We need a heavy duty octocopter drone for operators who carry tools and materials to masts, mountain huts and power line works that no truck can reach. They fly their own machines every day and pay for every broken part, so whatever a bad landing bends should come off with hand tools. Plan on 1,000 a year.

It carries 30 kg on the operator's own four-leg sling, with legs 0.7 m long. Ready to fly with batteries but no load it should weigh 65 kg, so 95 kg at take-off, and it should hover for 18 minutes at that weight. Batteries work at a nominal 52 V, because the operators already own the chargers. They're swapped by hand in the field, with no single lift over 14 kg. A dead rotor at full load must still end in a controlled landing, and so must a dead battery. If everything quits, it may come down at 7 m/s at most. It works in rain and dust, so IP55.

Ready to fly, it has to fit on a 3.1 m square pad. On the road it rides on a pickup bed 1.7 m wide. One person changes it from one state to the other without tools, and it must know when something isn't fully locked. We're a metal and plastics shop that assembles by hand. We don't lay up carbon fibre ourselves, and our moulding presses can't make solid plastic more than 10 mm thick.

**Design reasoning**

**What 95 kg asks of each rotor**

Take-off weight is 95 × 9.81 = 932 N, or 233 N for each quarter of the aircraft. Two packs of 52.2 V and 38 Ah hold 3.97 kWh, so 18 minutes of hover allows 13.2 kW. The structure has a harder case: full throttle on full packs, which I estimate at 410 N for a pair of rotors. Every joint out to the motors must carry that; the strength of the glued sockets and pins is still to be worked out.

**Eight rotors on a 3.1 m pad**

Eight separate arms would fit the pad with rotors of about 0.87 m. They would even have more disc area, 4.8 m² against 3.9 m². But that means eight hinges and eight locks for one person to close and check at every site, and eight arms to break. I put two rotors on each of four arms instead, one above the other, 1,120 mm across and 272 mm apart. The motors stand 1,636 mm apart across and 1,470 mm lengthwise, so the open aircraft measures about 2,760 × 2,600 mm.

The price is power. Pushing 233 N through one 0.985 m² disc takes at least 2.3 kW, or 9.2 kW for four arms, so 13.2 kW demands 69 % overall efficiency. The two rotors of an arm turn against each other, so their torques cancel instead of twisting the arm.

**Motors that drive directly**

In hover a rotor gets 13,200 / 8 = 1,650 W. At an estimated 83.5 % efficiency and 185 rad/s that is 7.4 N m. The motor gives 9 N m steadily and 13.3 N m at its 77 A peak, so it needs no gears. I buy the stator, 100 × 33 mm, and the magnet ring. The base and bell are our own A380 die-castings, with turned seats. Two sealed 6003 bearings sit 31 mm apart: a circlip holds the lower one, and a wave spring loads the upper.

Two like die-cast halves clamp each arm tube, and each half carries a motor and its speed controller. One tool therefore makes all 8,000 a year.

**A blade our presses can make**

Laminated carbon blades would be stiffer, but we don't lay up carbon. These are injection-moulded PA6-GF30. The root is 14 mm deep, which is over the press limit. Five lengthwise grooves in the underside leave ribs of at most 7.6 − 2.6 = 5 mm between them, under a 4 mm skin, and eight cored holes thin the eye. Each blade swings on its own pivot, so it parks along the arm, and a broken one comes out after two M8 bolts.

**Where the arm folds**

A hinge at the frame would see 410 N × 0.835 m = 342 N m on a rear arm. Placed 540 mm from the motor, it sees 221 N m. The tube between still carries the 342 N m at its root: a 50 × 46 mm carbon tube has a section modulus of 3,480 mm³, so 98 MPa.

The hinge is a forged 6061 fork and sleeve on an upright 12 mm pin. The bushes' middles lie 30 mm apart, so each takes 221 / 0.030 = 7.4 kN. On the far side of the tube, 91 mm from the pin, a sprung hook closes the joint. One rotor's 13.3 N m loads it with 146 N. Its face leans back by 6°, so that load pulls the hook home.

A sprung safety pin drops behind the lever as the arm shuts, so one push locks it. Two switches report the sleeve shut and the lever home. Front arms fold back by 110° and rear arms forward by 150°. With the blades parked, the width stays under 1.5 m.

**Corners that join everything**

Four forged corners each take an arm, a leg and two box beams 60 mm high with 2.5 mm walls. A welded frame would soften 6061-T6 beside the corners, where the moments are greatest. So the corners have milled spigots 36 mm long, bonded and screwed into the beams.

The sling hangs from four M8 eyes screwed into those spigots. With 0.7 m legs it passes the packs by about 15 mm while the load hangs still and the legs lean inward by 16°. A swing that pulls them over to about 21° would rub them on the packs. So a guard of 3 mm sheet hangs from each crossbeam between legs and pack, its foot rolled under so that it doesn't cut the sling. A hard pull bends it until it rests on the pack's ribs. The landing gear is two bent loops of 30 × 1.5 mm tube, 712 mm apart. It bolts on under the corners, so a bent loop can be changed.

**Two packs, either of which can fly**

Each pack has an extruded case, a die-cast base and about 8.65 kg of cells, and weighs about 12 kg. It drops between guides, where two sprung bolts catch it. One rail of each pair is wide, so it goes in only one way round. The connector floats by 1.2 mm and the rails allow 0.8 mm, so the rails take the side loads.

Four link cables join the front and rear bus bars, so one pack can feed all eight motors. Each motor has a 100 A fuse.

**Cables through a moving joint**

Four power wires, two signal leads and two switch leads enter each arm through its corner. The six that go on past the hinge run through a conduit there, with loose turns in the outer tube to take up the fold. A hub board in the nose and one in the tail serve two arms each, and either can feed the flight board. On any one board, plugs with different pin-outs differ in size, so one with the wrong pin-out won't go in.

**Making a thousand**

Forging dies suit the corners, forks and sleeves, which carry the arm loads and need milling only at their fits, slots and bores. Castings and mouldings are drafted for their tools. Brackets and most plates are laser-cut, and flat seals are die-cut. We buy the carbon tubes cut and drilled, along with motor windings, cells, radars, cameras and the parachute.

**Order of assembly, and of repair**

The frame is bonded first, then the guides, gear, nose and tail plates go on, with the sling guards under the same bolts as those plates. Arms are pinned on with their motors, the harness is connected, and the housings are closed. Each motor's direction is checked before the propellers go on.

An outer arm comes off at one pin and its bus and hub connections. Damage inboard of the hinge is worse, because the stub tubes and corners are bonded.

**Check against the brief**

- **65 kg ready to fly, 95 kg at take-off:** missed. The summed estimate is 73.2 kg, so 103.2 kg loaded. Forgings, castings and wiring must lose at least 8.2 kg, plus whatever the other changes listed here add; where has to be worked out.
- **18 minutes of hover:** missed. Power grows to 13.2 × (103.2 / 95)^1.5 = 14.9 kW, which empties the packs in 16 minutes with no reserve. At 95 kg they last 18 minutes only if motors and rotors together reach that 69 % efficiency, which must be measured. With 83.5 % in the motors, the rotors need 83 %, more than such blades usually give, so better blades or more cells must close the gap. Denser cells must add the reserve, and one pack of them must still feed all eight motors.
- **30 kg payload:** to be tested. Estimated full thrust at sea level is 1,640 N against a weight of 1,012 N. Thin air at mountain huts costs thrust and flying time, so the operators must name their greatest height, and both be worked out for it. The sling guards need a trial with a swinging load.
- **Dead rotor:** to be tested, and short on paper. A front arm needs about 264 N and a lone rotor gives about 250 N, so the other diagonal must help. The flight board must shift 50 N per arm to it, leaving 214 N here. That takes 13.3 × 214 / 250 = 11.4 N m, above the motor's steady 9, so the time left to land has to be worked out. Rotors give less on nearly empty packs, so a landing reserve must be worked out, and the test must cover those too.
- **Dead battery:** to be tested. The other supplies 286 A, within its 400 A fuse. That is 7.5 C for its cells, a rate their order must name. Full throttle would draw 8 × 77 = 616 A, so on one pack the flight board must cap it at 380 A.
- **7 m/s descent:** to be tested. The parachute is rated at 6 m/s for 105 kg, which gives 5.9 m/s here.
- **52 V and 14 kg lift:** met, at 52.2 V and about 12 kg. The operators' chargers need an adapter to the pack's connector, which isn't in the model yet.
- **3.1 m pad and 1.7 m bed:** met, at 2.76 m and under 1.5 m.
- **Locks reported:** met for the arms' hooks; missed for their safety pins and for the pack latches, which have no switches of their own. Each must get one; where they sit and how their leads run has to be worked out.
- **One person, no tools:** met by layout for folding and unfolding, missed for loading. Lifting it onto the bed, about 49 kg without packs, takes a second person. A ramp, winch and clip-on wheels must replace that lift; the ramp's slope and the wheels' places have to be worked out, so that it doesn't tip on the way up. The rear arms must fold first; with only the front ones folded and no packs in, it nearly tips backward. Longer skids must prevent that, by a length to be worked out.
- **IP55:** missed at the drains, and to be tested on the sealed housings. The motors are open to the air for cooling and rely on varnished windings and on bearings sealed on both sides. They need the same test. The 3 mm drains in bus housings, nose and tail let in the 1 mm wire that IP55 must keep out, and need plugs that drain and breathe.
- **Hand-tool repair:** met for blades, motors, outer arms and gear; missed for the bonded frame. Close-fitting bolted joints must replace that glue, with a sleeve to keep the carbon off the aluminium, their strength to be tested. The compass is glued to a leg, and needs a clamp instead.

Blade flutter is also to be tested. I estimate that it starts near 3,000 rpm in damp nylon, against a top speed of 2,400 rpm.

The model that follows has none of the changes that this list still calls for. All of them hold up its release.

design.py (build123d, millimetres) builds the pieces and their assembly, and ends with product, the parts list, where each made piece names the folder of its shop programs. Its other words: bodies: what moves as one, the first standing still; joins: how the copies of a body hold; joints: a tree, each at 0 in the pose drawn; stops: copies that meet at the end of a range; springs: their two ends; cables: drawn only; order: each copy with the way it comes from, and how far; show: about six seconds of the product at work; carries: the load of its use; yearly: how many are made in a year; spec: the ratings, loads, sizes and flows of such a product; drives: what moves each axis; tools: tool points with their payload; balances: it walks, flies, swims or balances. Part 1 of 5:

FILE: design.py
"""Heavy-lift coaxial octocopter. x across, nose toward -y, z up; left is +x."""

from collections import defaultdict, namedtuple
from functools import cache
from math import acos, asin, atan2, cos, degrees, hypot, pi, radians, sin, sqrt, tan

from build123d import *


# ---- Rotor layout
MOTOR_X, MOTOR_Y = 818, 735
ROTOR_R = 560
DIHEDRAL = 2
TUBE_D, TUBE_BORE = 50, 46
TUBE_SEAT, SOCKET_DEPTH = 50.3, 45  # bonded sockets; the glue line and the tube's glass ply keep the carbon off the aluminium
CABLE_BORE, RISER_D, ROOT_SEAL_L = 30, 32, 6
DRAIN_D, DRAIN_TURN = 4, 55  # a root's drains; the riser's is turned away from the socket
TUBE_PIN_AT = 22  # from a socket's mouth to its two pin screws
HINGE_AT = 540  # from the motor axis
TUBE_OVERRUN = 56  # past the motor axis
# end: -1 front, 1 rear; sweep from the cross axis; reach from the root's mouth to the motor; mouth above the frame's middle; fold range
Arm = namedtuple("Arm", "end sweep reach lift fold")
FRONT, REAR = Arm(-1, 35, 760, 0, 110), Arm(1, 43, 835, 16, 150)

# ---- Centre frame
FRAME_Y, FRAME_Z = -62, 606
CORNER_X, CORNER_Y = 135, 188
BEAM_H, BEAM_WALL, BEAM_R = 60, 2.5, 3
CROSS_W, SIDE_W = 40, 30
CROSS_SHOULDER, SIDE_SHOULDER = 36, 58  # from a corner to the beams' ends
SPIGOT_L, BOND_GAP = 36, 0.2  # milled all round, bonded with epoxy and screwed
SPIGOT_H = BEAM_H - 2 * (BEAM_WALL + BOND_GAP)
SPIGOT_SCREWS = (9, 25)  # from a beam's end; the inner one is an eye bolt: under a crossbeam for the load's sling, on a side beam for the parachute's bridle
EYE_BOLT_L, EYE_BOLT_R, BRIDLE_TURN = 13, 18, 45  # DIN 580 M8, shimmed so that its ring lies in line with the pull
SLING_APEX = -122  # where the sling's 0.7 m legs meet, below the skids; they pass the packs while the load hangs still
GUARD_W, GUARD_T, GUARD_TOP, GUARD_KNEE, GUARD_TOE, GUARD_LIP = 160, 3, 24, -27, (56, -226), 14  # keeps those legs off a pack when the load swings; from a crossbeam's middle
RIVET_NUT_D, RIVET_NUT_L = 7, 11  # M5
COLLAR_D = 66
CROSS_BOLT_X, CROSS_BOLT_Z = 53, 15
SPACER_D, SPACER_WALL, SPACER_HOLE = 8, 1, 8.2  # keep the through bolts from crushing the beams
FORGE_DRAFT, CAST_DRAFT, MOULD_DRAFT = 3, 1.5, 1
FRAME_TOP, FRAME_BOTTOM = FRAME_Z + BEAM_H / 2, FRAME_Z - BEAM_H / 2
RTK_AT, RTK_D, RTK_H = (12, 34), 28, 88
AERIAL_AT, AERIAL_H, AERIAL_PLATE = (50, -48), 108, 5

# ---- Landing gear
GEAR_Y, SKID_X, SKID_Z = -40, 356, 19
LEG_D, LEG_WALL = 30, 1.5
LEG_BEND = 68
BRACE_D, BRACE_WALL = 25, 1.5
LOOP_LEAN, LEG_RAKE = 21.5, 16
TOE_AT, RAMP_AT, RAMP_ANGLE = 364, 202, 42  # half lengths of a skid
HUMP_RISE, HUMP_TWIST = 88, 9.5
BRACE_UP = 253  # up the loop's slope
PAD_AT, PAD_L, PAD_GAP = 251, 44, 20
LEG_SOCKET_L, LEG_SOCKET_D, LEG_SEAT = 86, 38, 30.1
LEG_END, LEG_COLLAR, LEG_BOLT_AT = 16, 28, 72  # down from the root's underside; the collar up from the socket's lower end
LEG_FLANGE_T, LEG_SCREW_X, LEG_SCREW_Y = 6, 13, 27
CLAMP_WALL, CLAMP_SPLIT = 3.5, 0.3
CLAMP_LEG, CLAMP_SIDE, CLAMP_BRANCH = 42, 56, 52  # lengths from the node
BRACE_END, CLAMP_PEG_D, BRACE_PIN_AT, LEG_PEG_AT = 24, 5, 40, -26
CLAMP_BOLTS, CLAMP_EAR_T = ((32, 24), (20, -24)), 4
COMPASS_UP, COMPASS_TURN, COMPASS_L, COMPASS_W, COMPASS_H = 150, 50, 34, 20, 8  # behind the front left leg, half a metre from the supply's currents

# ---- Arm hinge: x along the arm from the joint face, the pin on +y
HINGE_D, FORK_L, SLEEVE_L = 60, 75, 55
HINGE_RIB_W, HINGE_RIB_H = 20, 34
SLEEVE_RIB_FROM, SLEEVE_RIB_Y, SLEEVE_RIB_Z = 16, 22, 26  # four more ribs run along the sleeve
PIVOT_Y, PIVOT_D, BUSH_D, BUSH_L = 49, 12, 14, 16
TONGUE_R, TONGUE_H, EAR_H, EAR_GAP, EAR_DEPTH, EAR_ROOT = 16, 22.5, 35, 24.2, 34, 30.7
TONGUE_FACE, EAR_FACE, BOSS_D, BOSS_STOCK = 23, 36, 24, 1  # milled bosses round the pin
STOP_R, STOP_D, STOP_L = 28, 8, 70  # fold stop dowel
FOLD_LOCK_R, FOLD_LOCK_TURN = 26, 130  # an index plunger holds the folded arm
PLUNGER_L, PLUNGER_PIN, PLUNGER_STROKE, PLUNGER_HOLE = 10, 5, 6, 5.5  # M8 index plunger
DOWEL_PRESS = 0.02  # dowel holes are reamed this much under size
FACE_GAP, SET_SCREW_AT = 0.3, (-19, -11)  # the sleeve shuts on a set screw, set so that the hook's knee just passes the catch pin
LATCH_Y, LATCH_PIVOT_X, CATCH_X, LATCH_PIN_D = -42, -34, 13, 6
LATCH_LUG_H, LATCH_SLOT, LATCH_ROOT = 18, 7.5, -31.5
LEVER_H, LEVER_PAD_H, LEVER_TAIL, LEVER_FACE, LEVER_BACK = 7, 14, -74, -37.3, -54
HOOK_TIP, HOOK_KNEE, HOOK_LEAD = -37, -39, 30  # the lead draws the catch pin in
HOOK_UNDERCUT, HOOK_PLAY = 6, 0.25  # behind the knee the face leans back, so that the arm's load pulls the lever home
HEEL_X, HEEL_L, HEEL_H = -15, 16, 2.5  # the lever's heel makes a lock switch within 1.2 degrees of home
SAFETY_X, SAFETY_Y, SAFETY_LUG_R = 22, -58, 8  # the sleeve's safety pin can't be parked, and drops behind the lever before that switch is made
TOE_RAMP, TOE_RAMP_X = 35, 25  # a ramp on the lever's toe lifts that pin as the arm shuts
SPRING_X, SPRING_D, SPRING_WIRE, SPRING_COILS, SPRING_FREE = -54, 8, 1.1, 7, 22  # 25 N fitted
SPRING_SEATS = (-30, -47.5)
SENSOR_Z, SENSOR_D, SENSOR_L, SENSOR_SUNK = 19, 5, 14, 0.6
CONDUIT_D, LINER_L = 25, 9
HOOK_AT, LUG_AT, BAND_W, BAND_WALL = {FRONT: -99, REAR: -125}, -180, 28, 3
BAND_SCREW_Z, BAND_EAR = -33, 5

# ---- Motor mount: origin where the motor axis meets the tube's
MOUNT_IN, MOUNT_OUT, MOUNT_TOP, MOUNT_SPLIT = -64, 58, 42, 0.5
MOUNT_W, MOUNT_FLANGE_W, MOUNT_FLANGE_H, MOUNT_WALL = 55, 74, 14, 3
MOUNT_BOLTS, MOUNT_BOLT_Y, MOUNT_PIN_X = (-50, 0, 46), 31, 46
TRAY_X, TRAY_L, TRAY_W, TRAY_Z, TRAY_RIM = -130, 126, 62, 27, 51
ESC_Z, ESC_L, ESC_W, BOARD_T = 38, 114, 51, 1.6
ESC_SCREW_X, ESC_SCREW_Y = 52, 20.5
GASKET_T, GASKET_GAP = 3, 2  # closed-cell foam
SEALING_T, SEALING_SQUEEZE = 1, 0.2  # under the lid's screws
LID_T, LID_FIN_H, LID_FIN_PITCH = 3, 9, 7
TRAY_PAD_L, TRAY_PAD_H, TRAY_PAD_T = 45, 16, 2
FET_X, FET_H, THERMAL_PAD_T, THERMAL_GAP = 21, 2.4, 2, 1.5
PEDESTAL_L, PEDESTAL_W = 34, 44  # lid and tray each reach the transistors through a thermal pad
GROMMET_X, GROMMET_D, GROMMET_LIP = -176, 22, 1.2
PHASE_PITCH, PHASE_D, PHASE_PAD_X, PHASE_BARREL, PHASE_BARREL_D = 9.5, 5.2, 49, (8, 14), 5.6
PHASE_SLOT_W, PHASE_SEAL_T, PHASE_SEAL_GRIP = 29, 8, 0.6  # the lugged leads drop into a slot of the tray, with their seal
POLE_Y, SUPPLY_REACH, SUPPLY_DROP, SUPPLY_BARREL_D = 6.5, 10, 10.5, 7  # angled lugs come up through a notch in the board's end
ESC_NOTCH_L, ESC_NOTCH_W, SIGNAL_SOCKET_X, SIDE_PLUG_Z = 15, 21.6, -24.6, 2.2
BOARD_HOLE, TERMINAL_H, TERMINAL_TAIL, PALM_T = 3.2, 3, 2.6, 1
TERMINALS = {4: (8, 6), 5: (9, 7)}  # by thread: body, hole in the board. Plus alone is M5, so that the minus lug doesn't go on it
CAP_W, CAP_H, CAP_DEPTH, CAP_SCREW_Y, CAP_SCREW_Z = 60, 90, 14, 14, 32
CAP_BEVEL_W, CAP_BEVEL_H = 11, 7

# ---- Motor: z from the mount's face
STATOR_D, STATOR_H, STATOR_BORE, STATOR_Z = 100, 33, 70, 27
FOOT_PCD, FOOT_D, PILOT_D, PILOT_H = 53, 13, 40, 2
WEB_Z, WEB_T, WEB_D, PHASE_HOLE_R = 18, 4, 96, 42
BEARING_D, BEARING_W, BEARING_Z = 35, 10, (11, 52)  # 6003
BEARING_SEAT, SLIDING_SEAT, SHAFT_JOURNAL = 34.98, 35.02, 17.01  # N7 below, G6 above, k5; the bearings have C3 clearance
CIRCLIP_D, CIRCLIP_T, CIRCLIP_GROOVE_W, WAVE_H = 37, 1.5, 1.6, 2  # DIN 472 under the fixed bearing, a wave spring under the sliding one
SHAFT_D, SHAFT_PRESS, SHAFT_HEAD_D, SHAFT_HEAD_H = 17, 17.04, 22, 2
RING_SPACER_D, RING_SPACER_BORE = 22, 17.2
BELL_D, BELL_SKIRT, BELL_ROOF, BELL_WALL, BELL_TOP = 134, 25, 66, 2.5, 80
MAGNET_D, BELL_RIBS = 114, 12
PROP_PCD, PROP_PILOT = 32, 10

# ---- Propeller
PLATE_T, OUTER_PLATE_T, PLATE_W, BLADE_PIVOT = 6, 3, 40, 35  # the hub plate takes each blade's 10 N m once a turn in cruise, at 43 MPa
ROOT_R, ROOT_T, BLADE_WASHER_T, BLADE_SLEEVE_D = 16, 14, 1, 12
ROOT_HEEL, GATE_W, GATE_T, BORE_WEB = 15, 4.5, 5, 3  # a blade is gated on a flat of its root, and the melt crosses a web in the bore
BLADE_SKIN, BLADE_WALL = 4, 6  # the skin over the grooves in a shank's underside; they run out where the blade is as thin as the wall
FLUTE_W, FLUTE_PITCH, FLUTE_START, FLUTE_END = 2.6, 7.6, 9, 92
EYE_CORES, EYE_CORE_PCD, EYE_CORE_FIRST, EYE_CORE_PITCH = 4, 23, 70, 31  # cored holes as wide as the grooves, on each side of the pivot's bore under the washer
FLUTE_DEPTH_RATE, FLUTE_RAMP, FLUTE_SLOPE = 4, 12, 0.2  # depth for each millimetre of blade over the wall, and the ramp at the end
WAVE_GAP, BUFFER_W, BUFFER_R = 0.7, 36, 6.7  # a wave washer drags on each blade, and a rubber buffer ends its swing
HUB_GAP = ROOT_T + 2 * BLADE_WASHER_T + WAVE_GAP
CONING = 3
BLADE_TIP_AT = ROTOR_R - BLADE_PIVOT
# from the pivot: station, leading edge, chord, pitch, thickness, camber in % of the chord
BLADE_ROWS = [(4, 14, 28, 0, 13.6, 0), (24, 15, 30, 0, 13.6, 0), (36, 18, 38, 6, 11.8, 1), (50, 22, 54, 14, 9.6, 2), (92, 33, 92, 19, 6.6, 4), (130, 33, 92, 18.5, 6.5, 4),
              (250, 28, 77, 15, 6.2, 4), (400, 22, 59, 12, 4.5, 4), (500, 18, 48, 10, 3.2, 4), (BLADE_TIP_AT - 8, 13, 39, 10, 2.8, 4), (BLADE_TIP_AT, 4, 21, 10, 2.2, 4)]

# ---- Battery pack: origin under its middle, the connector toward +y
PACK_Z, PACK_PITCH = 390, 124
PACK_W, PACK_L, PACK_H, PACK_WALL = 222, 122, 316, 2.8
PACK_BASE_H, PACK_PLATE_Z, PACK_PLATE_T = 10, 278, 2
PACK_WING_SPAN, PACK_WING_W, PACK_NOSE, PACK_NOSE_W = 279, 36, 91, 100
PACK_PORT_X, PACK_PORT_Y = 105, 55
PACK_RIBS, PACK_RIB_PITCH, PACK_RIB_FIRST = 9, 14, -18
PACK_RAIL_EDGE, PACK_RAIL_W, PACK_KEY_W, RAIL_PLAY = 13.5, 3, 7, 0.8  # one rail of each pair is wide, so that the pack goes in one way round only
PACK_LEAD_IN, VENT_X, VENT_D, VENT_WELL_D, VENT_WELL_H = 4, 36, 12, 26, 4
PACK_PLUG_Y, HANDLE_SPAN, HANDLE_D, HANDLE_RISE = 75, 170, 12, 56
HANDLE_SPACER_D, HANDLE_SPACER_WALL = 10, 2
PLUG_W, PLUG_L, PLUG_BODY_H, PLUG_PLAY, PLUG_LEAD_IN = 88, 21, 26, 0.5, 1.5
PLUG_FLOAT, SHOULDER_D, SHOULDER_THREAD = 1.2, 4, 6  # the connector floats further than the rails let the pack move, so that no side load reaches its contacts
PACK_LATCH_Y, PACK_EAR_L, PACK_EAR_W = 28, 5, 7  # a sprung bolt in each guide snaps over an ear of the pack's plate
CELLS_W, CELLS_L, CELLS_H, LINER_T = 196, 105, 250, 12  # the foam lets the pouches swell 7 %
CELL_PAD_T, CELL_TERMINAL_H = 2, 6
GAP_PAD_T, GAP_PAD_GAP = 1.5, 1.2  # one face of the stack lies on the ribbed wall through a gap pad
FIN_T, FIN_PITCH, FIN_COUNT, FIN_Y = 0.3, 4, 24, 2  # folded fins lead the heat from the pouches' edges to the side walls
GUIDE_W, GUIDE_FOOT, GUIDE_BOLT_Y, GUIDE_FLARE = 76, 502, 26, 5
DUCT_L, DUCT_H, DUCT_DEPTH, DUCT_WALL, DUCT_LAND = 196, 60, 15, 1.5, 7
GRIP_AT, GRIP_L, GRIP_HOLE, LINK_Z = 12, 10, 6.3, (20.8, 13.2)

# ---- Bus housing: origin on a crossbeam's top, the pack toward +y
BUS_W, BUS_BACK, BUS_FRONT, BUS_H, BUS_WALL = 138, -19.5, 60, 25.5, 2.5
BUS_GASKET_T, BUS_GASKET_GAP, BUS_COVER_T = 2, 1.4, 2
BAR_T, BAR_W, BAR_L, BAR_BLADE_W, BAR_BLADE_TOP, BLADE_TIP = 3, 16, 100, 20, 54, 1
LUG_X, FUSE_PITCH, FUSE_ROWS, FUSE_TAB_T = 44, 30, (-7, 6.5), 0.8  # MIDI fuses
Bar = namedtuple("Bar", "z blade_x link_y screw")
MINUS_BAR, PLUS_BAR, RETURN_Y = Bar(8.5, -17, 33, (33, 33)), Bar(14.5, 17, 19.5, (24, 19.5)), 45
BLADE_Y = CORNER_Y - PACK_PITCH / 2 - PACK_PLUG_Y
SHROUD_W, SHROUD_L, SHROUD_TOP, POCKET_W, POCKET_L = 62, 13, 57, 24, 9  # no finger reaches the blades, and the shroud pilots the pack's connector
HEADER_W, HEADER_L = 5, 8
BUS_POSTS, BUS_SCREWS, BUS_DRAINS = ((-59, 55), (59, 55), (-59, -15.5), (59, -15.5), (0, -16)), ((-30, 0), (30, 0)), ((-33, 54), (33, 54))
SEAL_NOTCH, THIN_WAYS = (-13, 51, 4.5), ((25.6, 22.2), (28.6, 22.2))

# ---- Nose, in the aircraft's own coordinates
BULKHEAD_T, SHELL_WALL = 2, 2.5
BULKHEAD_Y = FRAME_Y - CORNER_Y - CROSS_W / 2
NOSE_BACK = BULKHEAD_Y - BULKHEAD_T
NOSE_GASKET_T, NOSE_GASKET_GAP, STOP_BOSS_D = 2, 1.4, 8  # closed-cell foam; a boss under each ear sets its squeeze
NOSE_RIM, COLLAR_NOTCH_X = NOSE_BACK - NOSE_GASKET_GAP, 106
WELL_Z, WELL_H, WELL_DEPTH, WELL_WALL = 603.5, 84, 47, 2  # a well round each front root shuts the nose at its side notches
WEEP_D, NOSE_WEEP_X = 3, 95  # at the lowest points of nose and tail
BROW, CROWN, TEMPLE, JAW = (64, -412, 644), (62, -402, 676), (128, -356, 644), (56, -380, 560)
NOSE_FLOOR, NOSE_SIDE, POD_SIDE = 556, 150, 161
WINDOW_W, WINDOW_TOP, WINDOW_BACK = 94, 626, -352
RADAR_W, RADAR_H, RADAR_T, RADAR_Z = 74, 62, 24, 572
RADAR_SCREWS = ((-26, -2), (26, -2), (-26, 22), (26, 22))
HEADLAMP_X, HEADLAMP_Z, HEADLAMP_W, HEADLAMP_H = 95, 617, 44, 15
CHEEK_PANEL, CHEEK_PANEL_DEPTH = ((68, 632), (121, 632), (119, 600), (108, 590), (74, 590)), 0.6  # a sunk panel round each headlamp
POD_FACE, POD_ANGLE, EYE_Z, EYE_D = (145, -338), 42, 613, 22
CHIN_FRONT, CHIN_SIDE, CHIN_FLOOR = -343, 86, 485
LAMP_X, LAMP_Z, LAMP_D = 44, 526, 34
GIMBAL_AT, CAMERA_D, CAMERA_W = (-314, 510), 30, 26
NOSE_EARS, CHIN_EARS, EAR_T = ((45, 705), (150, 656), (112, 549)), ((92, 535), (40, 478)), 3
AVIONICS_Z, AVIONICS_W, AVIONICS_H, AVIONICS_DEPTH = 622, 90, 104, 20
FLIGHT_W, FLIGHT_H, FLIGHT_SCREW_X, FLIGHT_SCREW_Z = 80, 94, 35, 42
HUB_W, HUB_L, HUB_SCREW_X, HUB_SCREW_Y = 42, 104, 17, 48
NOSE_HUB_AT, RADIO_AT, RADIO_SCREW_Z = (79, 614), (-79, 613), 46
STANDOFF_L, CHIN_WAY_X, CHIN_WAY_L = 8, 56, 28
CHIN_LANES = {name: (5 * k - 7.5, -20) for k, name in enumerate(("camera", "right lamp", "left lamp", "gimbal"))}
GEL_D, GEL_H, GEL_STUD = 9, 10, 5  # flight board and hood float on four mounts at about 14 Hz
HUB_SOCKET_X, HUB_SOCKET_PITCH, HUB_INLET_Y, HUB_TRUNK_Y, FLIGHT_SOCKET_PITCH = 16, 10.8, -46, 47, 13
HUB_SOCKETS = {column: ("lock", "upper motor", "lower motor", fourth, "eye", "headlamp", "landing lamp", last) for column, fourth, last in ((1, "compass or parachute", "gimbal"), (-1, "radar", "pack"))}
GH_PITCH = 1.25  # JST GH, from way to way
HUB_SOCKET_SHIFT = (0.5, 0, 0, -1, -1.5, -0.5, 0, 0)  # in ways, for each place in a row: room for the wider sockets
FLIGHT_SOCKETS = {name: (k - 2) * FLIGHT_SOCKET_PITCH for k, name in enumerate(("right antenna", "tail hub", "camera", "nose hub", "left antenna"))}

# ---- Tail, behind the rear crossbeam
TAIL_Y = FRAME_Y + CORNER_Y + CROSS_W / 2
DECK_W, DECK_L, DECK_T = 192, 306, 4
DECK_WINDOW, GUSSET_X, GUSSET_L = (62, 180, 270), 92, 250
COVER_W, COVER_L, COVER_H, COVER_Y = 150, 134, 56, 84
COVER_EARS, COVER_WEEPS = ((82, 40), (82, 128)), ((56, 36), (-56, 36), (0, 138))
TAIL_SEAL_Y, TAIL_SEAL_Z, TAIL_SEAL_W, TAIL_LANE_PITCH = 72, -30, 44, 5.5
TAIL_HUB_Y, TAIL_EYE_X, TAIL_EYE_Y = 66, 48, 120
CHUTE_W, CHUTE_L, CHUTE_H, CHUTE_Y = 200, 300, 120, 156
CHUTE_SCREWS = ((82, 20), (82, 292))

# ---- Cables: 8 AWG supply, trunk, bus, thin lead
POWER_D, TRUNK_D, SIGNAL_D, THIN_D, CELL_LEAD_D, BRIDLE_D = 6.5, 4.5, 3, 2, 9, 4
LANE, SIGNAL_LANE, LOCK_LANE = 3.7, 8.4, 10  # from a tube's axis


# ======== Drawing aids

def sind(a):
    return sin(radians(a))


def cosd(a):
    return cos(radians(a))


def tand(a):
    return tan(radians(a))


def polar(r, a):
    return r * cosd(a), r * sind(a)


def both_sides(points):
    return [(s * x, y) for x, y in points for s in (1, -1)]


def four(x, y):
    return [(x, y), (-x, y), (-x, -y), (x, -y)]


def corner(a, b, c, r):
    """Start, middle and end of the arc that rounds the corner b."""
    u, v = (a - b).normalized(), (c - b).normalized()
    half = radians(u.get_angle(v)) / 2
    return b + u * (r / tan(half)), b + (u + v).normalized() * (r / sin(half) - r), b + v * (r / tan(half))


def rounded_path(points, radii, closed):
    count, edges, spans = len(points), [], []
    for k, (p, r) in enumerate(zip(points, radii)):
        spans.append(corner(points[k - 1], p, points[(k + 1) % count], r) if r else (p, None, p))
    for k, (start, middle, end) in enumerate(spans):
        if middle is not None:
            edges.append(Edge.make_three_point_arc(start, middle, end))
        if (closed or k < count - 1) and (spans[(k + 1) % count][0] - end).length > 1e-6:
            edges.append(Edge.make_line(end, spans[(k + 1) % count][0]))
    return Wire(edges)


def sketch(points, plane=Plane.XY, r=0):
    """A face from corners (u, v) or (u, v, radius)."""
    if sum(a[0] * b[1] - b[0] * a[1] for a, b in zip(points, [*points[1:], points[0]])) < 0:
        points = points[::-1]
    return Face(rounded_path([plane.from_local_coords(p[:2]) for p in points], [p[2] if len(p) > 2 else r for p in points], True))


def oblong(x0, x1, y0, y1, r=0, plane=Plane.XY):
    return sketch([(x0, y0), (x1, y0), (x1, y1), (x0, y1)], plane, r)


def pad(w, h, r=0, plane=Plane.XY, at=(0, 0)):
    return oblong(at[0] - w / 2, at[0] + w / 2, at[1] - h / 2, at[1] + h / 2, r, plane)


def disc(d, plane=Plane.XY, at=(0, 0)):
    return Face(Wire.make_circle(d / 2, Plane(plane.from_local_coords(at), plane.x_dir, plane.z_dir)))


def level(z):
    return Plane.XY.offset(z)


def mirrored(half):
    """A whole outline from its half on +u."""
    return [*half, *[(-p[0], *p[1:]) for p in half[::-1] if p[0]]]


def round_body(profile, at=(0, 0, 0), along=(0, 0, 1)):
    """A solid of revolution from (radius, height) corners."""
    return Solid.revolve(sketch(profile, Plane.XZ), 360, Axis.Z).moved(Location(Plane(at, z_dir=along)))


def post(d, at, along, length, draft=0):
    """A round post or core pin that narrows by draft along its length."""
    return round_body([(0, 0), (d / 2, 0), (d / 2 - length * tand(draft), length), (0, length)], at, along)


def prism(face, length, draft=0):
    way = face.normal_at() * length
    return Solid.extrude_taper(face if length > 0 else -face, way, draft) if draft else Solid.extrude(face, way)


def gabled(solid, ridge, out, draft=FORGE_DRAFT + 0.5):
    """A forging's or moulding's end, drafted both ways from the parting."""
    for s in (1, -1):
        solid = solid.split(Plane(ridge, z_dir=Vector(out) + (0, 0, s * tand(draft))), Keep.BOTTOM)
    return solid


def faceted(facets, inset=0):
    """The convex body behind facets (point, outward normal)."""
    solid = Solid.make_box(2000, 2000, 2000, Plane((-1000, -1000, -500)))
    for point, normal in facets:
        normal = Vector(normal).normalized()
        solid = solid.split(Plane(Vector(point) - normal * inset, z_dir=normal), Keep.BOTTOM)
    return solid


UP, DOWN = (0, 0, 1), (0, 0, -1)
PITCH = {2: 0.4, 3: 0.5, 4: 0.7, 5: 0.8, 6: 1, 8: 1.25}
CLEAR = {2: 2.4, 3: 3.4, 4: 4.5, 5: 5.5, 6: 6.6, 8: 8.4}
CLINCH = {4: (5.4, 7.9), 5: (6.4, 8.7)}  # self-clinching nuts: hole, body
Drill = namedtuple("Drill", "at along d depth tap thread ream", defaults=(0, 0, 0))


def tapped(at, along, m, thread):
    return Drill(tuple(at), tuple(along), round(m - PITCH[m], 1), thread + 3 * PITCH[m], m, thread)


def reamed(at, along, d, depth):
    return Drill(tuple(at), tuple(along), round(d - 0.2, 1), depth, ream=d)


def drill(holes):
    """Cuts holes to their full diameter's depth, with the drill's point; threads at their major diameter."""
    for h in holes:
        r = (h.ream or h.d) / 2
        mouth = [(h.tap / 2, -0.5), (h.tap / 2, h.thread), (r, h.thread)] if h.tap else [(r, -0.5)]
        add(round_body([(0, -0.5), *mouth, (r, h.depth), (0, h.depth + r * tand(31))], h.at, h.along), mode=Mode.SUBTRACT)


def cut(*solids):
    for solid in solids:
        add(solid, mode=Mode.SUBTRACT)


# ======== Landing gear
# The left loop's plane: x toward the tail, y up the slope, z outward.
LOOP = Location(Plane((SKID_X, GEAR_Y, SKID_Z), (0, 1, 0), (cosd(LOOP_LEAN), 0, sind(LOOP_LEAN))))
HALF_TURN = Pos(0, GEAR_Y) * Rot(0, 0, 180) * Pos(0, -GEAR_Y)
LOOP_H = (FRAME_BOTTOM - SKID_Z) / cosd(LOOP_LEAN)
LEG_TILT = degrees(acos(cosd(LOOP_LEAN) * cosd(LEG_RAKE)))
NODE_AT = TOE_AT - BRACE_UP * tand(LEG_RAKE)
NODE_X = SKID_X - BRACE_UP * sind(LOOP_LEAN)
LEG_UP = Vector(sind(LEG_RAKE), cosd(LEG_RAKE), 0)  # in a brace clamp
BRANCH = Vector(0, sind(LOOP_LEAN), cosd(LOOP_LEAN))
LEG_FLANGE = Rot(0, -LEG_TILT, 0)  # in a leg socket


def point(frame, *at):
    return (frame * Pos(*at)).position


def way(frame, *along):
    return point(frame, *along) - frame.position


def on_leg(end, up, further=0):
    """A point of a leg's axis in the loop's plane."""
    up += further * cosd(LEG_RAKE)
    return Vector(end * (TOE_AT - up * tand(LEG_RAKE)), up, 0)


def leg_pad(end):
    """Where a left leg meets the frame's underside: z down, x the way it splays."""
    top, toe = point(LOOP, *on_leg(end, LOOP_H)), point(LOOP, *on_leg(end, 0))
    return Location(Plane(top, (toe.X - top.X, toe.Y - top.Y, 0), DOWN))


def skid_corners():
    half = [(RAMP_AT - HUMP_RISE / tand(RAMP_ANGLE), *polar(HUMP_RISE, HUMP_TWIST)), (RAMP_AT, 0, 0), (TOE_AT, 0, 0), tuple(on_leg(1, LOOP_H, -LEG_END))]
    return [Vector(-x, y, z) for x, y, z in half[::-1]] + [Vector(p) for p in half]


def skid_holes():
    holes = []
    for end in (-1, 1):
        across = way(LOOP.inverse() * leg_pad(end), 0, 1, 0)
        holes.append(Drill(on_leg(end, LOOP_H, -LEG_BOLT_AT) - across * LEG_D / 2, across, CLEAR[5], LEG_D + 1))
        holes.append(Drill(on_leg(end, BRACE_UP, LEG_PEG_AT) + (0, 0, LEG_D / 2), DOWN, CLAMP_PEG_D + 0.2, 5))
    return holes


def make_skid():
    corners = skid_corners()
    path = rounded_path(corners, [0, *[LEG_BEND] * (len(corners) - 2), 0], False)
    with BuildPart() as skid:
        with BuildSketch(Plane(corners[0], z_dir=corners[1] - corners[0])):
            Circle(LEG_D / 2)
            Circle(LEG_D / 2 - LEG_WALL, mode=Mode.SUBTRACT)
        sweep(path=path)
        drill(skid_holes())
    return skid.part


def brace(half_length, holes):
    with BuildPart() as tube:
        with BuildSketch(Plane.YZ):
            Circle(BRACE_D / 2)
            Circle(BRACE_D / 2 - BRACE_WALL, mode=Mode.SUBTRACT)
        extrude(amount=half_length, both=True)
        drill(holes)
    return tube.part


SIDE_BRACE_HOLES = [Drill((s * (NODE_AT - BRACE_PIN_AT), 0, BRACE_D / 2), DOWN, CLAMP_PEG_D + 0.2, 5) for s in (1, -1)]
CROSS_BRACE_HOLES = [Drill((s * (NODE_X - BRACE_PIN_AT), -BRACE_D / 2, 0), (0, 1, 0), CLEAR[4], BRACE_D + 1) for s in (1, -1)]


def make_side_brace():
    return brace(NODE_AT - BRACE_END, SIDE_BRACE_HOLES)


def make_cross_brace():
    return brace(NODE_X - BRACE_END, CROSS_BRACE_HOLES)


BRANCH_R = BRACE_D / 2 + CLAMP_WALL
BRANCH_HOLE = Drill(BRANCH * BRACE_PIN_AT + (BRANCH_R + 1, 0, 0), (-1, 0, 0), CLEAR[4], 2 * BRANCH_R + 3)


def clamp_holes(inner):
    ears = [Drill((*p, CLAMP_EAR_T), DOWN, CLEAR[4], CLAMP_EAR_T) for p in CLAMP_BOLTS]
    return [*ears, BRANCH_HOLE] if inner else ears


def clamp_troughs(inner):
    """The seats of leg and side brace. The inner half is drawn from its mould along the branch, so its seat is relieved that way."""
    troughs = [post(LEG_D, LEG_UP * -CLAMP_LEG, LEG_UP, 2 * CLAMP_LEG), post(BRACE_D, (0, 0, 0), (1, 0, 0), CLAMP_SIDE)]
    r = BRACE_D / 2
    relief = prism(sketch([(-r, 0), (r, 0), (r + 0.3, -12), (-r - 0.3, -12)], Plane((0, 0, 0), (0, BRANCH.Z, -BRANCH.Y), (1, 0, 0))), CLAMP_SIDE)
    return [*troughs, relief] if inner else troughs


def clamp_scarf():
    """The inner half's lower end leans with the branch."""
    return Plane(LEG_UP * -CLAMP_LEG, z_dir=LEG_UP * cosd(LOOP_LEAN + 1) - Vector(UP) * sind(LOOP_LEAN + 1))


@cache
def clamp_half(inner):
    """Half of the node where two braces meet a leg: x along the side brace, z away from the split."""
    leg_r, side_r, draw = LEG_D / 2, BRACE_D / 2, BRANCH / BRANCH.Z if inner else Vector(UP)
    ear = sketch([(0, 0), (-2, -36), (26, -35, 8), (CLAMP_SIDE, -24, 3), (CLAMP_SIDE, 13), (38, 33, 8), (18, 36)])
    with BuildPart() as half:
        add(round_body([(0, -CLAMP_LEG), (leg_r + 2, -CLAMP_LEG), (leg_r + CLAMP_WALL, 4 - CLAMP_LEG), (leg_r + CLAMP_WALL, CLAMP_LEG - 4), (leg_r + 2, CLAMP_LEG), (0, CLAMP_LEG)], along=LEG_UP))
        add(round_body([(0, 0), (side_r + CLAMP_WALL + 1, 0), (side_r + CLAMP_WALL - 0.5, CLAMP_SIDE - 3), (side_r + 2, CLAMP_SIDE - 0.5), (0, CLAMP_SIDE - 0.5)], along=(1, 0, 0)))
        add(Solid.extrude_taper(ear, draw * CLAMP_EAR_T, 3))
        if inner:
            add(post(2 * BRANCH_R + 2 * BRACE_PIN_AT * tand(MOULD_DRAFT), (0, 0, 0), BRANCH, CLAMP_BRANCH, MOULD_DRAFT))
            split(bisect_by=clamp_scarf())
        split(bisect_by=level(CLAMP_SPLIT))
        cut(*clamp_troughs(inner))
        if inner:
            cut(post(BRACE_D + 0.7, BRANCH * (CLAMP_BRANCH + 1), -BRANCH, CLAMP_BRANCH + 1, 0.5))
        else:  # pegs that locate leg and brace
            add(post(CLAMP_PEG_D, LEG_UP * LEG_PEG_AT + (0, 0, leg_r + 1), DOWN, 3.5, 1))
            add(post(CLAMP_PEG_D, (BRACE_PIN_AT, 0, side_r + 1), DOWN, 3, 1))
            drill(clamp_holes(False))
    return half.part


def brace_clamp(inner, hand):
    with BuildPart() as clamp:
        add(clamp_half(inner))
        if inner:
            drill(clamp_holes(True))
        if hand < 0:
            mirror(about=Plane.YZ, mode=Mode.REPLACE)
    return clamp.part


def make_inner_clamp_left():
    return brace_clamp(True, 1)


def make_inner_clamp_right():
    return brace_clamp(True, -1)


def make_outer_clamp_left():
    return brace_clamp(False, 1)


def make_outer_clamp_right():
    return brace_clamp(False, -1)


def pad_slit():
    return sketch([(0, 0), polar(30, -PAD_GAP), polar(30, PAD_GAP)], level(-PAD_L / 2))


def make_foot_pad():
    """A slit rubber sleeve along z; the slit looks to +x."""
    half, r = PAD_L / 2, LEG_D / 2
    with BuildPart() as foot:
        add(round_body([(r, -half), (r + 1.5, -half), (SKID_Z, 9 - half, 10), (SKID_Z, -3), (SKID_Z - 1, -2), (SKID_Z - 1, 2), (SKID_Z, 3), (SKID_Z, half - 9, 10), (r + 1.5, half), (r, half)]))
        extrude(pad_slit(), PAD_L, mode=Mode.SUBTRACT)
    return foot.part


LEG_SOCKET_HOLES = [*[Drill(point(LEG_FLANGE, x, y, 0), way(LEG_FLANGE, 0, 0, 1), CLEAR[5], LEG_FLANGE_T + 1) for x, y in four(LEG_SCREW_X, LEG_SCREW_Y)],
                    Drill((0, -LEG_SOCKET_D / 2, LEG_BOLT_AT), (0, 1, 0), CLEAR[5], LEG_SOCKET_D + 1)]


@cache
def leg_socket_forging():
    """z down the leg; the flange lies aslant."""
    with BuildPart() as forging:
        extrude(pad(46, 70, 11, level(-14)), 32, taper=FORGE_DRAFT)
        split(bisect_by=Plane(LEG_FLANGE).offset(LEG_FLANGE_T), keep=Keep.BOTTOM)
        add(round_body([(0, -14), (LEG_SOCKET_D / 2 + 3, -14), (LEG_SOCKET_D / 2 + 0.6, LEG_SOCKET_L + 1, 2), (0, LEG_SOCKET_L + 1)]))
        split(bisect_by=Plane(LEG_FLANGE))
    return forging.part


def make_leg_socket():
    collar = LEG_SOCKET_L - LEG_COLLAR
    with BuildPart() as socket:
        add(leg_socket_forging())
        cut(round_body([(0, LEG_END), (LEG_SEAT / 2, LEG_END), (LEG_SEAT / 2, LEG_SOCKET_L - 0.5), (LEG_SEAT / 2 + 0.5, LEG_SOCKET_L), (LEG_SOCKET_D / 2, LEG_SOCKET_L), (LEG_SOCKET_D / 2, collar), (30, collar), (30, 99), (0, 99)]))
        drill(LEG_SOCKET_HOLES)
    return socket.part


# ======== Centre frame
CROSS_HALF, SIDE_HALF = CORNER_X - CROSS_SHOULDER, CORNER_Y - SIDE_SHOULDER
SLING_X, BRIDLE_Y = CROSS_HALF - SPIGOT_SCREWS[1], SIDE_HALF - SPIGOT_SCREWS[1]


def corner_frame(arm, side=1):
    return Pos(side * CORNER_X, FRAME_Y + arm.end * CORNER_Y, FRAME_Z)


def heading(arm, side):
    return arm.end * arm.sweep if side > 0 else 180 - arm.end * arm.sweep


def arm_frame(arm, side=1):
    """Origin where the motor axis meets the tube's; x outward along the arm."""
    return Pos(side * MOTOR_X, arm.end * MOTOR_Y, FRAME_Z + arm.lift + arm.reach * sind(DIHEDRAL)) * Rot(0, 0, heading(arm, side)) * Rot(0, -DIHEDRAL, 0)


def mouth_frame(arm):
    """The mouth of a left root's socket, from its corner."""
    return corner_frame(arm).inverse() * arm_frame(arm) * Pos(-arm.reach, 0, 0)


def riser_depth(arm):
    """From the mouth back to where the cables rise out of the root."""
    return round(mouth_frame(arm).position.X / cosd(arm.sweep))


def riser_at(arm):
    return point(mouth_frame(arm), -riser_depth(arm), 0, 0)


def spigots(arm):
    """For each of a left root's spigots: its shoulder (z toward its end, y up) and its width."""
    ways = ((CROSS_SHOULDER, Vector(-1, 0, 0), CROSS_W), (SIDE_SHOULDER, Vector(0, -arm.end, 0), SIDE_W))
    return [(Plane(along * shoulder, Vector(UP).cross(along), along), width - 2 * (BEAM_WALL + BOND_GAP)) for shoulder, along, width in ways]


def root_holes(arm, face):
    """Holes in the top (face 1) or the underside (-1) of a left root."""
    inward, collar, holes = (0, 0, -face), point(mouth_frame(arm), -TUBE_PIN_AT, 0, 0), []
    for (shoulder, _), eye_face in zip(spigots(arm), (-1, 1)):
        for s in SPIGOT_SCREWS:
            size = (8, EYE_BOLT_L) if face == eye_face and s == SPIGOT_SCREWS[1] else (5, 11)
            holes.append(tapped(shoulder.from_local_coords((0, face * SPIGOT_H / 2, s)), inward, *size))
    holes.append(tapped((collar.X, collar.Y, arm.lift + face * COLLAR_D / 2), inward, 5, 12))
    if face < 0:
        holes += [tapped(point(corner_frame(arm).inverse() * leg_pad(arm.end), x, y, 0), inward, 5, 9.5) for x, y in four(LEG_SCREW_X, LEG_SCREW_Y)]
    elif arm is FRONT:
        holes.append(tapped((*RTK_AT, BEAM_H / 2), inward, 8, 15))
    return holes


def root_drains(arm):
    """One at the foot of the tube's socket, one sideways from the riser's floor"""
    foot, floor = point(mouth_frame(arm), -SOCKET_DEPTH, 0, 0), riser_at(arm) + (0, 0, DRAIN_D / 2 - RISER_D / 2)
    under, out, reach = min(arm.lift - COLLAR_D / 2, -BEAM_H / 2), Vector(*polar(1, arm.end * (arm.sweep - DRAIN_TURN))), 45
    return [Drill((foot.X, foot.Y, under), UP, DRAIN_D, round(foot.Z - TUBE_BORE / 2 + DRAIN_D - under)), Drill(floor + out * reach, -out, DRAIN_D, reach - RISER_D / 2 + 1)]


@cache
def root_forging(arm):
    stock = 1 + (SPIGOT_H / 2 + arm.lift) * tand(FORGE_DRAFT)
    cross, side = (width / 2 + stock for _, width in spigots(arm))
    x0, y0, toward = -CROSS_SHOULDER + 0.3, SIDE_SHOULDER - 0.3, -arm.end
    cross_spigot = [(x0, cross), (x0 - SPIGOT_L, cross, 6), (x0 - SPIGOT_L, -cross, 6), (x0, -cross)]
    side_spigot = [(side, y0), (side, y0 + SPIGOT_L, 6), (-side, y0 + SPIGOT_L, 6), (-side, y0)]
    if arm is FRONT:
        plan = [*cross_spigot[:3], (-26, -cross, 3), (-22, -27, 6), (9, -49, 6), (44, 0, 8), (37, 44, 8), (22, y0, 4), *side_spigot, (-20, y0, 4), (x0, 36, 6)]
    else:
        plan = [*cross_spigot, (x0, -46, 8), (-12, -63, 10), (12, -63, 10), (37, -34, 10), (44, 26, 8), (20, 48, 4), (20, y0, 3), *side_spigot, (-20, y0, 3), (-22, 38, 10), (x0, 25, 3)]
    plan = sketch([(p[0], toward * p[1], *p[2:]) for p in plan], level(arm.lift))
    mouth = Plane(mouth_frame(arm).position, polar(1, arm.end * arm.sweep), UP)
    length = riser_depth(arm)
    with BuildPart() as forging:
        add(prism(plan, BEAM_H / 2 - arm.lift, FORGE_DRAFT))
        add(prism(plan, -BEAM_H / 2 - arm.lift, FORGE_DRAFT))
        r = COLLAR_D / 2
        collar = round_body([(0, 5), (r - 8.5, 5), (r, -3.5), (r, 30 - length), (r - 6, 16 - length), (0, 14 - length)], mouth.origin, mouth.x_dir)
        add(gabled(collar, mouth.from_local_coords((3.8, 0)), mouth.x_dir))
    return forging.part

def arm_root(arm, hand):
    mouth, riser = mouth_frame(arm), riser_at(arm)
    seat, depth = TUBE_SEAT / 2, riser_depth(arm)
    with BuildPart() as root:
        add(root_forging(arm))
        for shoulder, width in spigots(arm):
            cut(prism(pad(width + 12, 2 * BEAM_H, 0, shoulder), SPIGOT_L + 1) - prism(pad(width, SPIGOT_H, 0, shoulder), SPIGOT_L + 1))
        drill(root_holes(arm, 1) + root_holes(arm, -1) + root_drains(arm))
        cut(round_body([(0, -9), (40, -9), (40, 0), (seat + 0.5, 0), (seat, 0.5), (seat, SOCKET_DEPTH), (CABLE_BORE / 2, SOCKET_DEPTH), (CABLE_BORE / 2, depth), (0, depth)], mouth.position, way(mouth, -1, 0, 0)))
        cut(post(RISER_D, riser - (0, 0, RISER_D / 2), UP, 70))
        if hand < 0:
            mirror(about=Plane.YZ, mode=Mode.REPLACE)
    return root.part


def make_front_root_left():
    return arm_root(FRONT, 1)


def make_front_root_right():
    return arm_root(FRONT, -1)


def make_rear_root_left():
    return arm_root(REAR, 1)


def make_rear_root_right():
    return arm_root(REAR, -1)


GUIDE_BOLTS = [e * PACK_PITCH / 2 + s * GUIDE_BOLT_Y for e in (-1, 1) for s in (-1, 1)]


def end_holes(half, eye_face):
    return [Drill((e * (half - s), 0, face * BEAM_H / 2), (0, 0, -face), CLEAR[8 if face == eye_face and s == SPIGOT_SCREWS[1] else 5], 4) for e in (1, -1) for s in SPIGOT_SCREWS for face in (1, -1)]


def rivet_nut_holes(places):
    return [Drill((*p, BEAM_H / 2), DOWN, RIVET_NUT_D, 4) for p in places]


def through_holes(width, places, outer):
    """The outer wall takes the spacer, the inner one the bolt."""
    return [Drill((x, s * width / 2, z), (0, -s, 0), d, 4) for x, z in places for s, d in ((outer, SPACER_HOLE), (-outer, CLEAR[5]))]


CROSSBEAM_HOLES = [*end_holes(CROSS_HALF, -1), *through_holes(CROSS_W, four(CROSS_BOLT_X, CROSS_BOLT_Z), -1), *rivet_nut_holes(BUS_SCREWS)]
SIDE_BEAM_HOLES = [*end_holes(SIDE_HALF, 1), *through_holes(SIDE_W, [(x, 0) for x in GUIDE_BOLTS], 1)]


def beam(width, half, holes):
    with BuildPart() as box:
        with BuildSketch(Plane.YZ):
            RectangleRounded(width, BEAM_H, BEAM_R)
            RectangleRounded(width - 2 * BEAM_WALL, BEAM_H - 2 * BEAM_WALL, BEAM_R - BEAM_WALL, mode=Mode.SUBTRACT)
        extrude(amount=half, both=True)
        drill(holes)
    return box.part


def make_crossbeam():
    return beam(CROSS_W, CROSS_HALF, CROSSBEAM_HOLES)


def make_side_beam():
    return beam(SIDE_W, SIDE_HALF, SIDE_BEAM_HOLES)


def spacer(length, d=SPACER_D, wall=SPACER_WALL):
    with BuildPart() as tube:
        with BuildSketch():
            Circle(d / 2)
            Circle(d / 2 - wall, mode=Mode.SUBTRACT)
        extrude(amount=length / 2, both=True)
    return tube.part


def make_crossbeam_spacer():
    return spacer(CROSS_W - BEAM_WALL)


def make_side_beam_spacer():
    return spacer(SIDE_W - BEAM_WALL)


DUCT_PLANE = Plane((0, 0, 0), UP, (-1, 0, 0))
DUCT_HOLES = [Drill((x, DUCT_WALL, 0), (0, -1, 0), CLEAR[5], 3) for x in GUIDE_BOLTS]


def duct_section():
    """Two channels and the land between them: u up the beam, v away from it."""
    w, land, top, deep = DUCT_WALL, DUCT_LAND, DUCT_H / 2 - BEAM_R, DUCT_DEPTH
    half = [(land, w, 0.5), (land, deep, 2), (top, deep, 4), (top, 0), (top - w, 0), (top - w, deep - w, 2.5), (land + w, deep - w, 0.5), (land + w, 0, 2)]
    return sketch(mirrored(half), DUCT_PLANE)


def make_cable_duct():
    with BuildPart() as duct:
        extrude(duct_section(), DUCT_L / 2, both=True)
        drill(DUCT_HOLES)
    return duct.part


def make_duct_grip():
    """Fills the upper channel near its end, and grips the two link cables"""
    with BuildPart() as grip:
        with BuildSketch():
            add(oblong(DUCT_LAND + DUCT_WALL, DUCT_H / 2 - BEAM_R - DUCT_WALL, 0, DUCT_DEPTH - DUCT_WALL, 2.5))
            with Locations(*[(z, DUCT_DEPTH / 2) for z in LINK_Z]):
                Circle(GRIP_HOLE / 2, mode=Mode.SUBTRACT)
        extrude(amount=GRIP_L)
    return grip.part


def make_aerial_bracket():
    """Under the rear end of a side beam; origin at the frame's corner."""
    x, y = AERIAL_AT
    first, last = (-SIDE_SHOULDER - s for s in SPIGOT_SCREWS)
    with BuildPart() as bracket:
        with BuildSketch():
            add(sketch([(-10, first + 8, 4), (-10, last - 9, 4), (14, last - 9, 10), (x + 16, y - 10, 10), (x + 16, y + 16, 12), (x - 14, y + 16, 10), (x - 26, first + 8, 8)]))
            with Locations((0, first), (0, last)):
                Circle(CLEAR[5] / 2, mode=Mode.SUBTRACT)
            with Locations(AERIAL_AT):
                Circle(CLEAR[6] / 2, mode=Mode.SUBTRACT)
        extrude(amount=AERIAL_PLATE)
    return bracket.part


def make_sling_guard():
    """Hangs on a crossbeam's inner face, in the beam's coordinates. The sling's legs slide on its rolled foot; the window lets air to the pack's ribs."""
    t, face, knee, (toe, foot) = GUARD_T, CROSS_W / 2, GUARD_KNEE, GUARD_TOE
    lean = degrees(atan2(toe - face, knee - foot))
    outer = [(face, GUARD_TOP), (face, knee, 4 + t), (toe, foot, 6 + t), (toe + GUARD_LIP, foot)]
    inner = [(toe + GUARD_LIP, foot + t), (toe + t / cosd(lean) - t * tand(lean), foot + t, 6), (face + t, knee + t * tand(lean / 2), 4), (face + t, GUARD_TOP)]
    with BuildPart() as guard:
        extrude(sketch(outer + inner, Plane.YZ), GUARD_W / 2, both=True)
        cut(prism(oblong(-35, 35, -180, -50, 12, upright(100)), 100), *[post(CLEAR[5], (x, face - 1, z), AFT, t + 2) for x, z in four(CROSS_BOLT_X, CROSS_BOLT_Z)])
    return guard.part


# ======== Battery guides and packs
GUIDE_GAP = CORNER_X - SIDE_W / 2 - PACK_W / 2
GUIDE_WALL = 3
WING_Z, HEAD_Z = PACK_Z + PACK_PLATE_Z - FRAME_Z, PACK_Z + PACK_H - FRAME_Z


LATCH_SEAT = Vector(PACK_LATCH_Y, WING_Z + PACK_PLATE_T + PLUNGER_PIN / 2 + 0.2, GUIDE_GAP - 1 - PLUNGER_STROKE - PLUNGER_L)
GUIDE_THREAD = Drill(LATCH_SEAT, UP, 6.8, GUIDE_WALL - LATCH_SEAT.Z + 4, 8, GUIDE_WALL - LATCH_SEAT.Z + 2.5)


def guide_ribs():
    """Two ribs take the pack's rails; their tops flare and ramp. A third, square at its top, stops the wide rail of a pack turned round."""
    wall, foot, top, rib = GUIDE_WALL, GUIDE_FOOT - FRAME_Z + 4, WING_Z - 4, 2.4
    x, height, bend = PACK_RAIL_EDGE + RAIL_PLAY, GUIDE_GAP - RAIL_PLAY - wall, top - 4 * GUIDE_FLARE
    flared = prism(sketch([(x, foot), (x + rib, foot), (x + rib, bend), (x + rib + GUIDE_FLARE, top), (x + GUIDE_FLARE, top), (x, bend)], level(wall), 0.8), height, MOULD_DRAFT)
    flared = flared.split(Plane((0, top, wall + 0.8), z_dir=(0, sind(25), cosd(25))), Keep.BOTTOM)
    key = PACK_RAIL_EDGE - PACK_RAIL_W - RAIL_PLAY - 0.4
    return [flared, flared.mirror(Plane.YZ), prism(oblong(-key, rib - key, foot, bend - 6, 0.8, level(wall)), height, MOULD_DRAFT)]


@cache
def guide_moulding():
    """Lies on a side beam's inner face: x along the beam toward the other pack, y up from its middle, z toward its own."""
    half, foot, seat, wall = GUIDE_W / 2, GUIDE_FOOT - FRAME_Z, PACK_WING_W / 2, GUIDE_WALL
    slot = seat + 2 * RAIL_PLAY
    with BuildPart() as guide:
        extrude(sketch(mirrored([(half - 12, foot, 4), (half, -45, 10), (half, HEAD_Z, 3), (slot + GUIDE_FLARE, HEAD_Z, 3), (slot, WING_Z + 16, 10), (slot, WING_Z)])), wall)
        add(guide_ribs())
        back = Plane((0, 0, 0), (1, 0, 0), DOWN)
        for s in (1, -1):  # two hollow blocks carry the pack's wing on the beam
            extrude(oblong(s * 3, s * seat, -WING_Z, -BEAM_H / 2, 2, back), 18, taper=0.5)
            cut(prism(oblong(s * (3 + wall), s * (seat - wall), BEAM_H / 2 + wall, WING_Z - wall, 1, level(-18)), 18, MOULD_DRAFT))
        extrude(oblong(13 - half, half - 13, -foot - 3.5, -foot - 0.1, 1, back), 30, taper=MOULD_DRAFT)
        add(post(16, (LATCH_SEAT.X, LATCH_SEAT.Y, 0), DOWN, -LATCH_SEAT.Z, MOULD_DRAFT))
        cut(post(GUIDE_THREAD.d - 0.4, LATCH_SEAT, UP, wall + 1 - LATCH_SEAT.Z), *[post(CLEAR[5], (s * GUIDE_BOLT_Y, 0, -1), UP, 6) for s in (1, -1)])
    return guide.part


def battery_guide(hand):
    with BuildPart() as guide:
        add(guide_moulding())
        drill([GUIDE_THREAD])
        if hand < 0:
            mirror(about=Plane.YZ, mode=Mode.REPLACE)
    return guide.part


def make_battery_guide():
    return battery_guide(1)


def make_battery_guide_mirrored():
    return battery_guide(-1)


PACK_PORTS, PORT_D = four(PACK_PORT_X, PACK_PORT_Y), 3.5


def pack_section():
    """The extruded case: cooling ribs on its outer face, two rails on each side, a screw port in each corner."""
    x, y, wall = PACK_W / 2, PACK_L / 2, PACK_WALL
    with BuildSketch() as section:
        RectangleRounded(PACK_W, PACK_L, 6)
        with Locations(*[(PACK_RIB_FIRST + k * PACK_RIB_PITCH, y) for k in range(PACK_RIBS)]):
            RectangleRounded(8, 4, 1)
        for side, width in ((1, PACK_RAIL_W), (-1, PACK_KEY_W)):
            with Locations(*both_sides([(x, side * (PACK_RAIL_EDGE - width / 2))])):
                RectangleRounded(7, width, 1)
        room = [(x - wall, PACK_PORT_Y - 4.5, 1), (PACK_PORT_X - 4.5, PACK_PORT_Y - 4.5, 4), (PACK_PORT_X - 4.5, y - wall, 1)]
        add(sketch(mirrored([*[(u, -v, r) for u, v, r in room[::-1]], *room])), mode=Mode.SUBTRACT)
        with Locations(*PACK_PORTS):
            Circle(PORT_D / 2, mode=Mode.SUBTRACT)
    return section.sketch.face()


def make_pack_case():
    section = pack_section()
    with BuildPart() as case:
        extrude(section, PACK_PLATE_Z - PACK_BASE_H, dir=UP)
    return case.part


CELLS_Y = PACK_L / 2 - PACK_WALL - GAP_PAD_GAP - CELLS_L / 2
FIN_W, FIN_H = (FIN_COUNT - 1) * FIN_PITCH, (PACK_W - CELLS_W) / 2 - PACK_WALL - GAP_PAD_GAP


def make_heat_spreader():
    """A folded strip between an end of the stack and the case; its crests carry thermal paste"""
    t = FIN_T / 2
    sides = [[(k * FIN_PITCH + side * t * (1 if k % 2 else -1), z) for k in range(FIN_COUNT) for z in (low, high)[::-1 if k % 2 else 1]] for side, low, high in ((1, FIN_T, FIN_H), (-1, 0, FIN_H - FIN_T))]
    over, under = ([(side[0][0], 0), *side[1:-1], (side[-1][0], 0)] for side in sides)
    with BuildPart() as spreader:
        extrude(sketch([*over, *under[::-1]], Plane.XZ), CELLS_H, dir=AFT)
    return spreader.part


def make_cell_liner():
    """Presses the pouches against the ribbed wall, and gives as they swell"""
    with BuildPart() as liner:
        with BuildSketch():
            RectangleRounded(CELLS_W, CELLS_H, 1)
        extrude(amount=LINER_T)
    return liner.part


def make_cell_pad():
    """Keeps the pouches off the metal base"""
    with BuildPart() as sheet:
        with BuildSketch():
            RectangleRounded(CELLS_W + 2, CELLS_L, 3)
        extrude(amount=CELL_PAD_T)
    return sheet.part


def notched(x, y, notch, r):
    """Corners of a rectangle that steps round a screw in each corner."""
    quarter = [(x, y - notch, r), (x - notch, y - notch, r + 2), (x - notch, y, r)]
    return [*[(u, -v, k) for u, v, k in quarter[::-1]], *quarter]


def pack_tray(inset):
    """The base below its flange: chamfered all round to lead the pack into its bay, and stepped round the corner screws."""
    wall, x, y = SHELL_WALL, PACK_W / 2 - 11.5 - inset, PACK_L / 2 - 11.5 - inset
    top, depth = level(0 if inset else -wall), PACK_BASE_H - wall
    tray = prism(pad(PACK_W - 2 * inset, PACK_L - 2 * inset, 6, top), -depth, degrees(atan2(PACK_LEAD_IN, depth)))
    return tray - [prism(oblong(sx * x, sx * (x + 30), sy * y, sy * (y + 30), 4 + inset, top), -depth, -2) for sx, sy in four(1, 1)]


VENTS = both_sides([(VENT_X, 0)])


def vent_wells(wall=0):
    return [post(VENT_WELL_D + 2 * wall, (*p, -PACK_BASE_H), UP, VENT_WELL_H + wall, 10) for p in VENTS]


def make_pack_base():
    """z = 0 is the face that meets the case."""
    wall = SHELL_WALL
    floor = wall - PACK_BASE_H
    with BuildPart() as base:
        extrude(pad(PACK_W, PACK_L, 6), -wall)
        add(pack_tray(0))
        cut(pack_tray(PACK_WALL))
        for y in (-38, -19, 19, 38):  # ribs carry the cells from end to end
            add(prism(pad(PACK_W, 2.6, 0, level(floor), (0, y)), -floor, 2) & pack_tray(PACK_WALL))
        add(vent_wells(wall))
        cut(*vent_wells(), *[post(VENT_D, (*p, 0), DOWN, PACK_BASE_H) for p in VENTS], *[post(CLEAR[4], (*p, 1), DOWN, 5) for p in PACK_PORTS])
    return base.part


BMS_SCREWS, CELL_LEAD_X = four(68, 32), 30
PLUG_SCREW_X, HANDLE_FEET = 39.5, both_sides([(HANDLE_SPAN / 2, 0)])
PLUG_OPENING = (SHROUD_W + 5, SHROUD_L + 5, 3)
BUTTON_AT, BUTTON_D, BUTTON_SEAL_D = (0, -28), 14, 16


def make_pack_plate():
    x, y, wing, nose = PACK_W / 2, PACK_L / 2, PACK_WING_W / 2, PACK_NOSE_W / 2
    ear = [(x, -PACK_LATCH_Y - PACK_EAR_W, 2), (x + PACK_EAR_L, -PACK_LATCH_Y - PACK_EAR_W, 2), (x + PACK_EAR_L, -wing, 0.5)]
    with BuildPart() as plate:
        with BuildSketch():
            add(sketch(mirrored([(x, -y, 6), *ear, (PACK_WING_SPAN / 2, -wing, 6), (PACK_WING_SPAN / 2, wing, 6), (x, wing, 2), (x, y, 6), (nose, y, 3), (nose, PACK_NOSE, 6)])))
            with Locations(*PACK_PORTS):
                Circle(CLEAR[4] / 2, mode=Mode.SUBTRACT)
            with Locations(*HANDLE_FEET):
                Circle(CLEAR[5] / 2, mode=Mode.SUBTRACT)
            with Locations(*BMS_SCREWS):
                Circle(CLEAR[3] / 2, mode=Mode.SUBTRACT)
            with Locations(*both_sides([(PLUG_SCREW_X, PACK_PLUG_Y)])):
                Circle(SHOULDER_D / 2 + PLUG_FLOAT, mode=Mode.SUBTRACT)
            with Locations(*both_sides([(CELL_LEAD_X, 0)]), (0, 0)):
                Circle(8, mode=Mode.SUBTRACT)
            with Locations((0, PACK_PLUG_Y)):
                RectangleRounded(*PLUG_OPENING, mode=Mode.SUBTRACT)
        extrude(amount=PACK_PLATE_T)
    return plate.part


def make_connector_gasket():
    """Stuck to the plate and to the connector: it seals the pack, and shears as the connector floats"""
    with BuildPart() as gasket:
        with BuildSketch():
            RectangleRounded(PLUG_W + 2, PLUG_L + 4, 3)
            RectangleRounded(*PLUG_OPENING, mode=Mode.SUBTRACT)
            with Locations(*both_sides([(PLUG_SCREW_X, 0)])):
                Circle(SHOULDER_D / 2, mode=Mode.SUBTRACT)
        extrude(amount=GASKET_T)
    return gasket.part


HEAD_H = PACK_H - PACK_PLATE_Z - PACK_PLATE_T


def head_body(inset):
    x, y, nose = PACK_W / 2 - inset, PACK_L / 2 - inset, PACK_NOSE_W / 2 - inset
    body = prism(sketch(mirrored([*notched(x, y, 12, 4.5 - inset), (nose, y, 2 + inset), (nose, PACK_NOSE - inset, 6 - inset)])), HEAD_H - inset, CAST_DRAFT)
    return body.chamfer(1 if inset else 2.5, None, body.edges().group_by(Axis.Z)[-1])


def make_pack_head():
    with BuildPart() as head:
        add(head_body(0))
        extrude(pad(PACK_W, PACK_L, 6), SHELL_WALL)
        cut(head_body(SHELL_WALL))
        cut(*[post(CLEAR[4], (*p, -1), UP, 5) for p in PACK_PORTS])
        cut(*[post(HANDLE_SPACER_D + 0.4, (*p, HEAD_H + 1), DOWN, 5) for p in HANDLE_FEET], post(BUTTON_SEAL_D, (*BUTTON_AT, HEAD_H + 1), DOWN, 5))
    return head.part


def make_handle_spacer():
    """Takes the handle's screw through the head to the plate."""
    return spacer(HEAD_H, HANDLE_SPACER_D, HANDLE_SPACER_WALL)
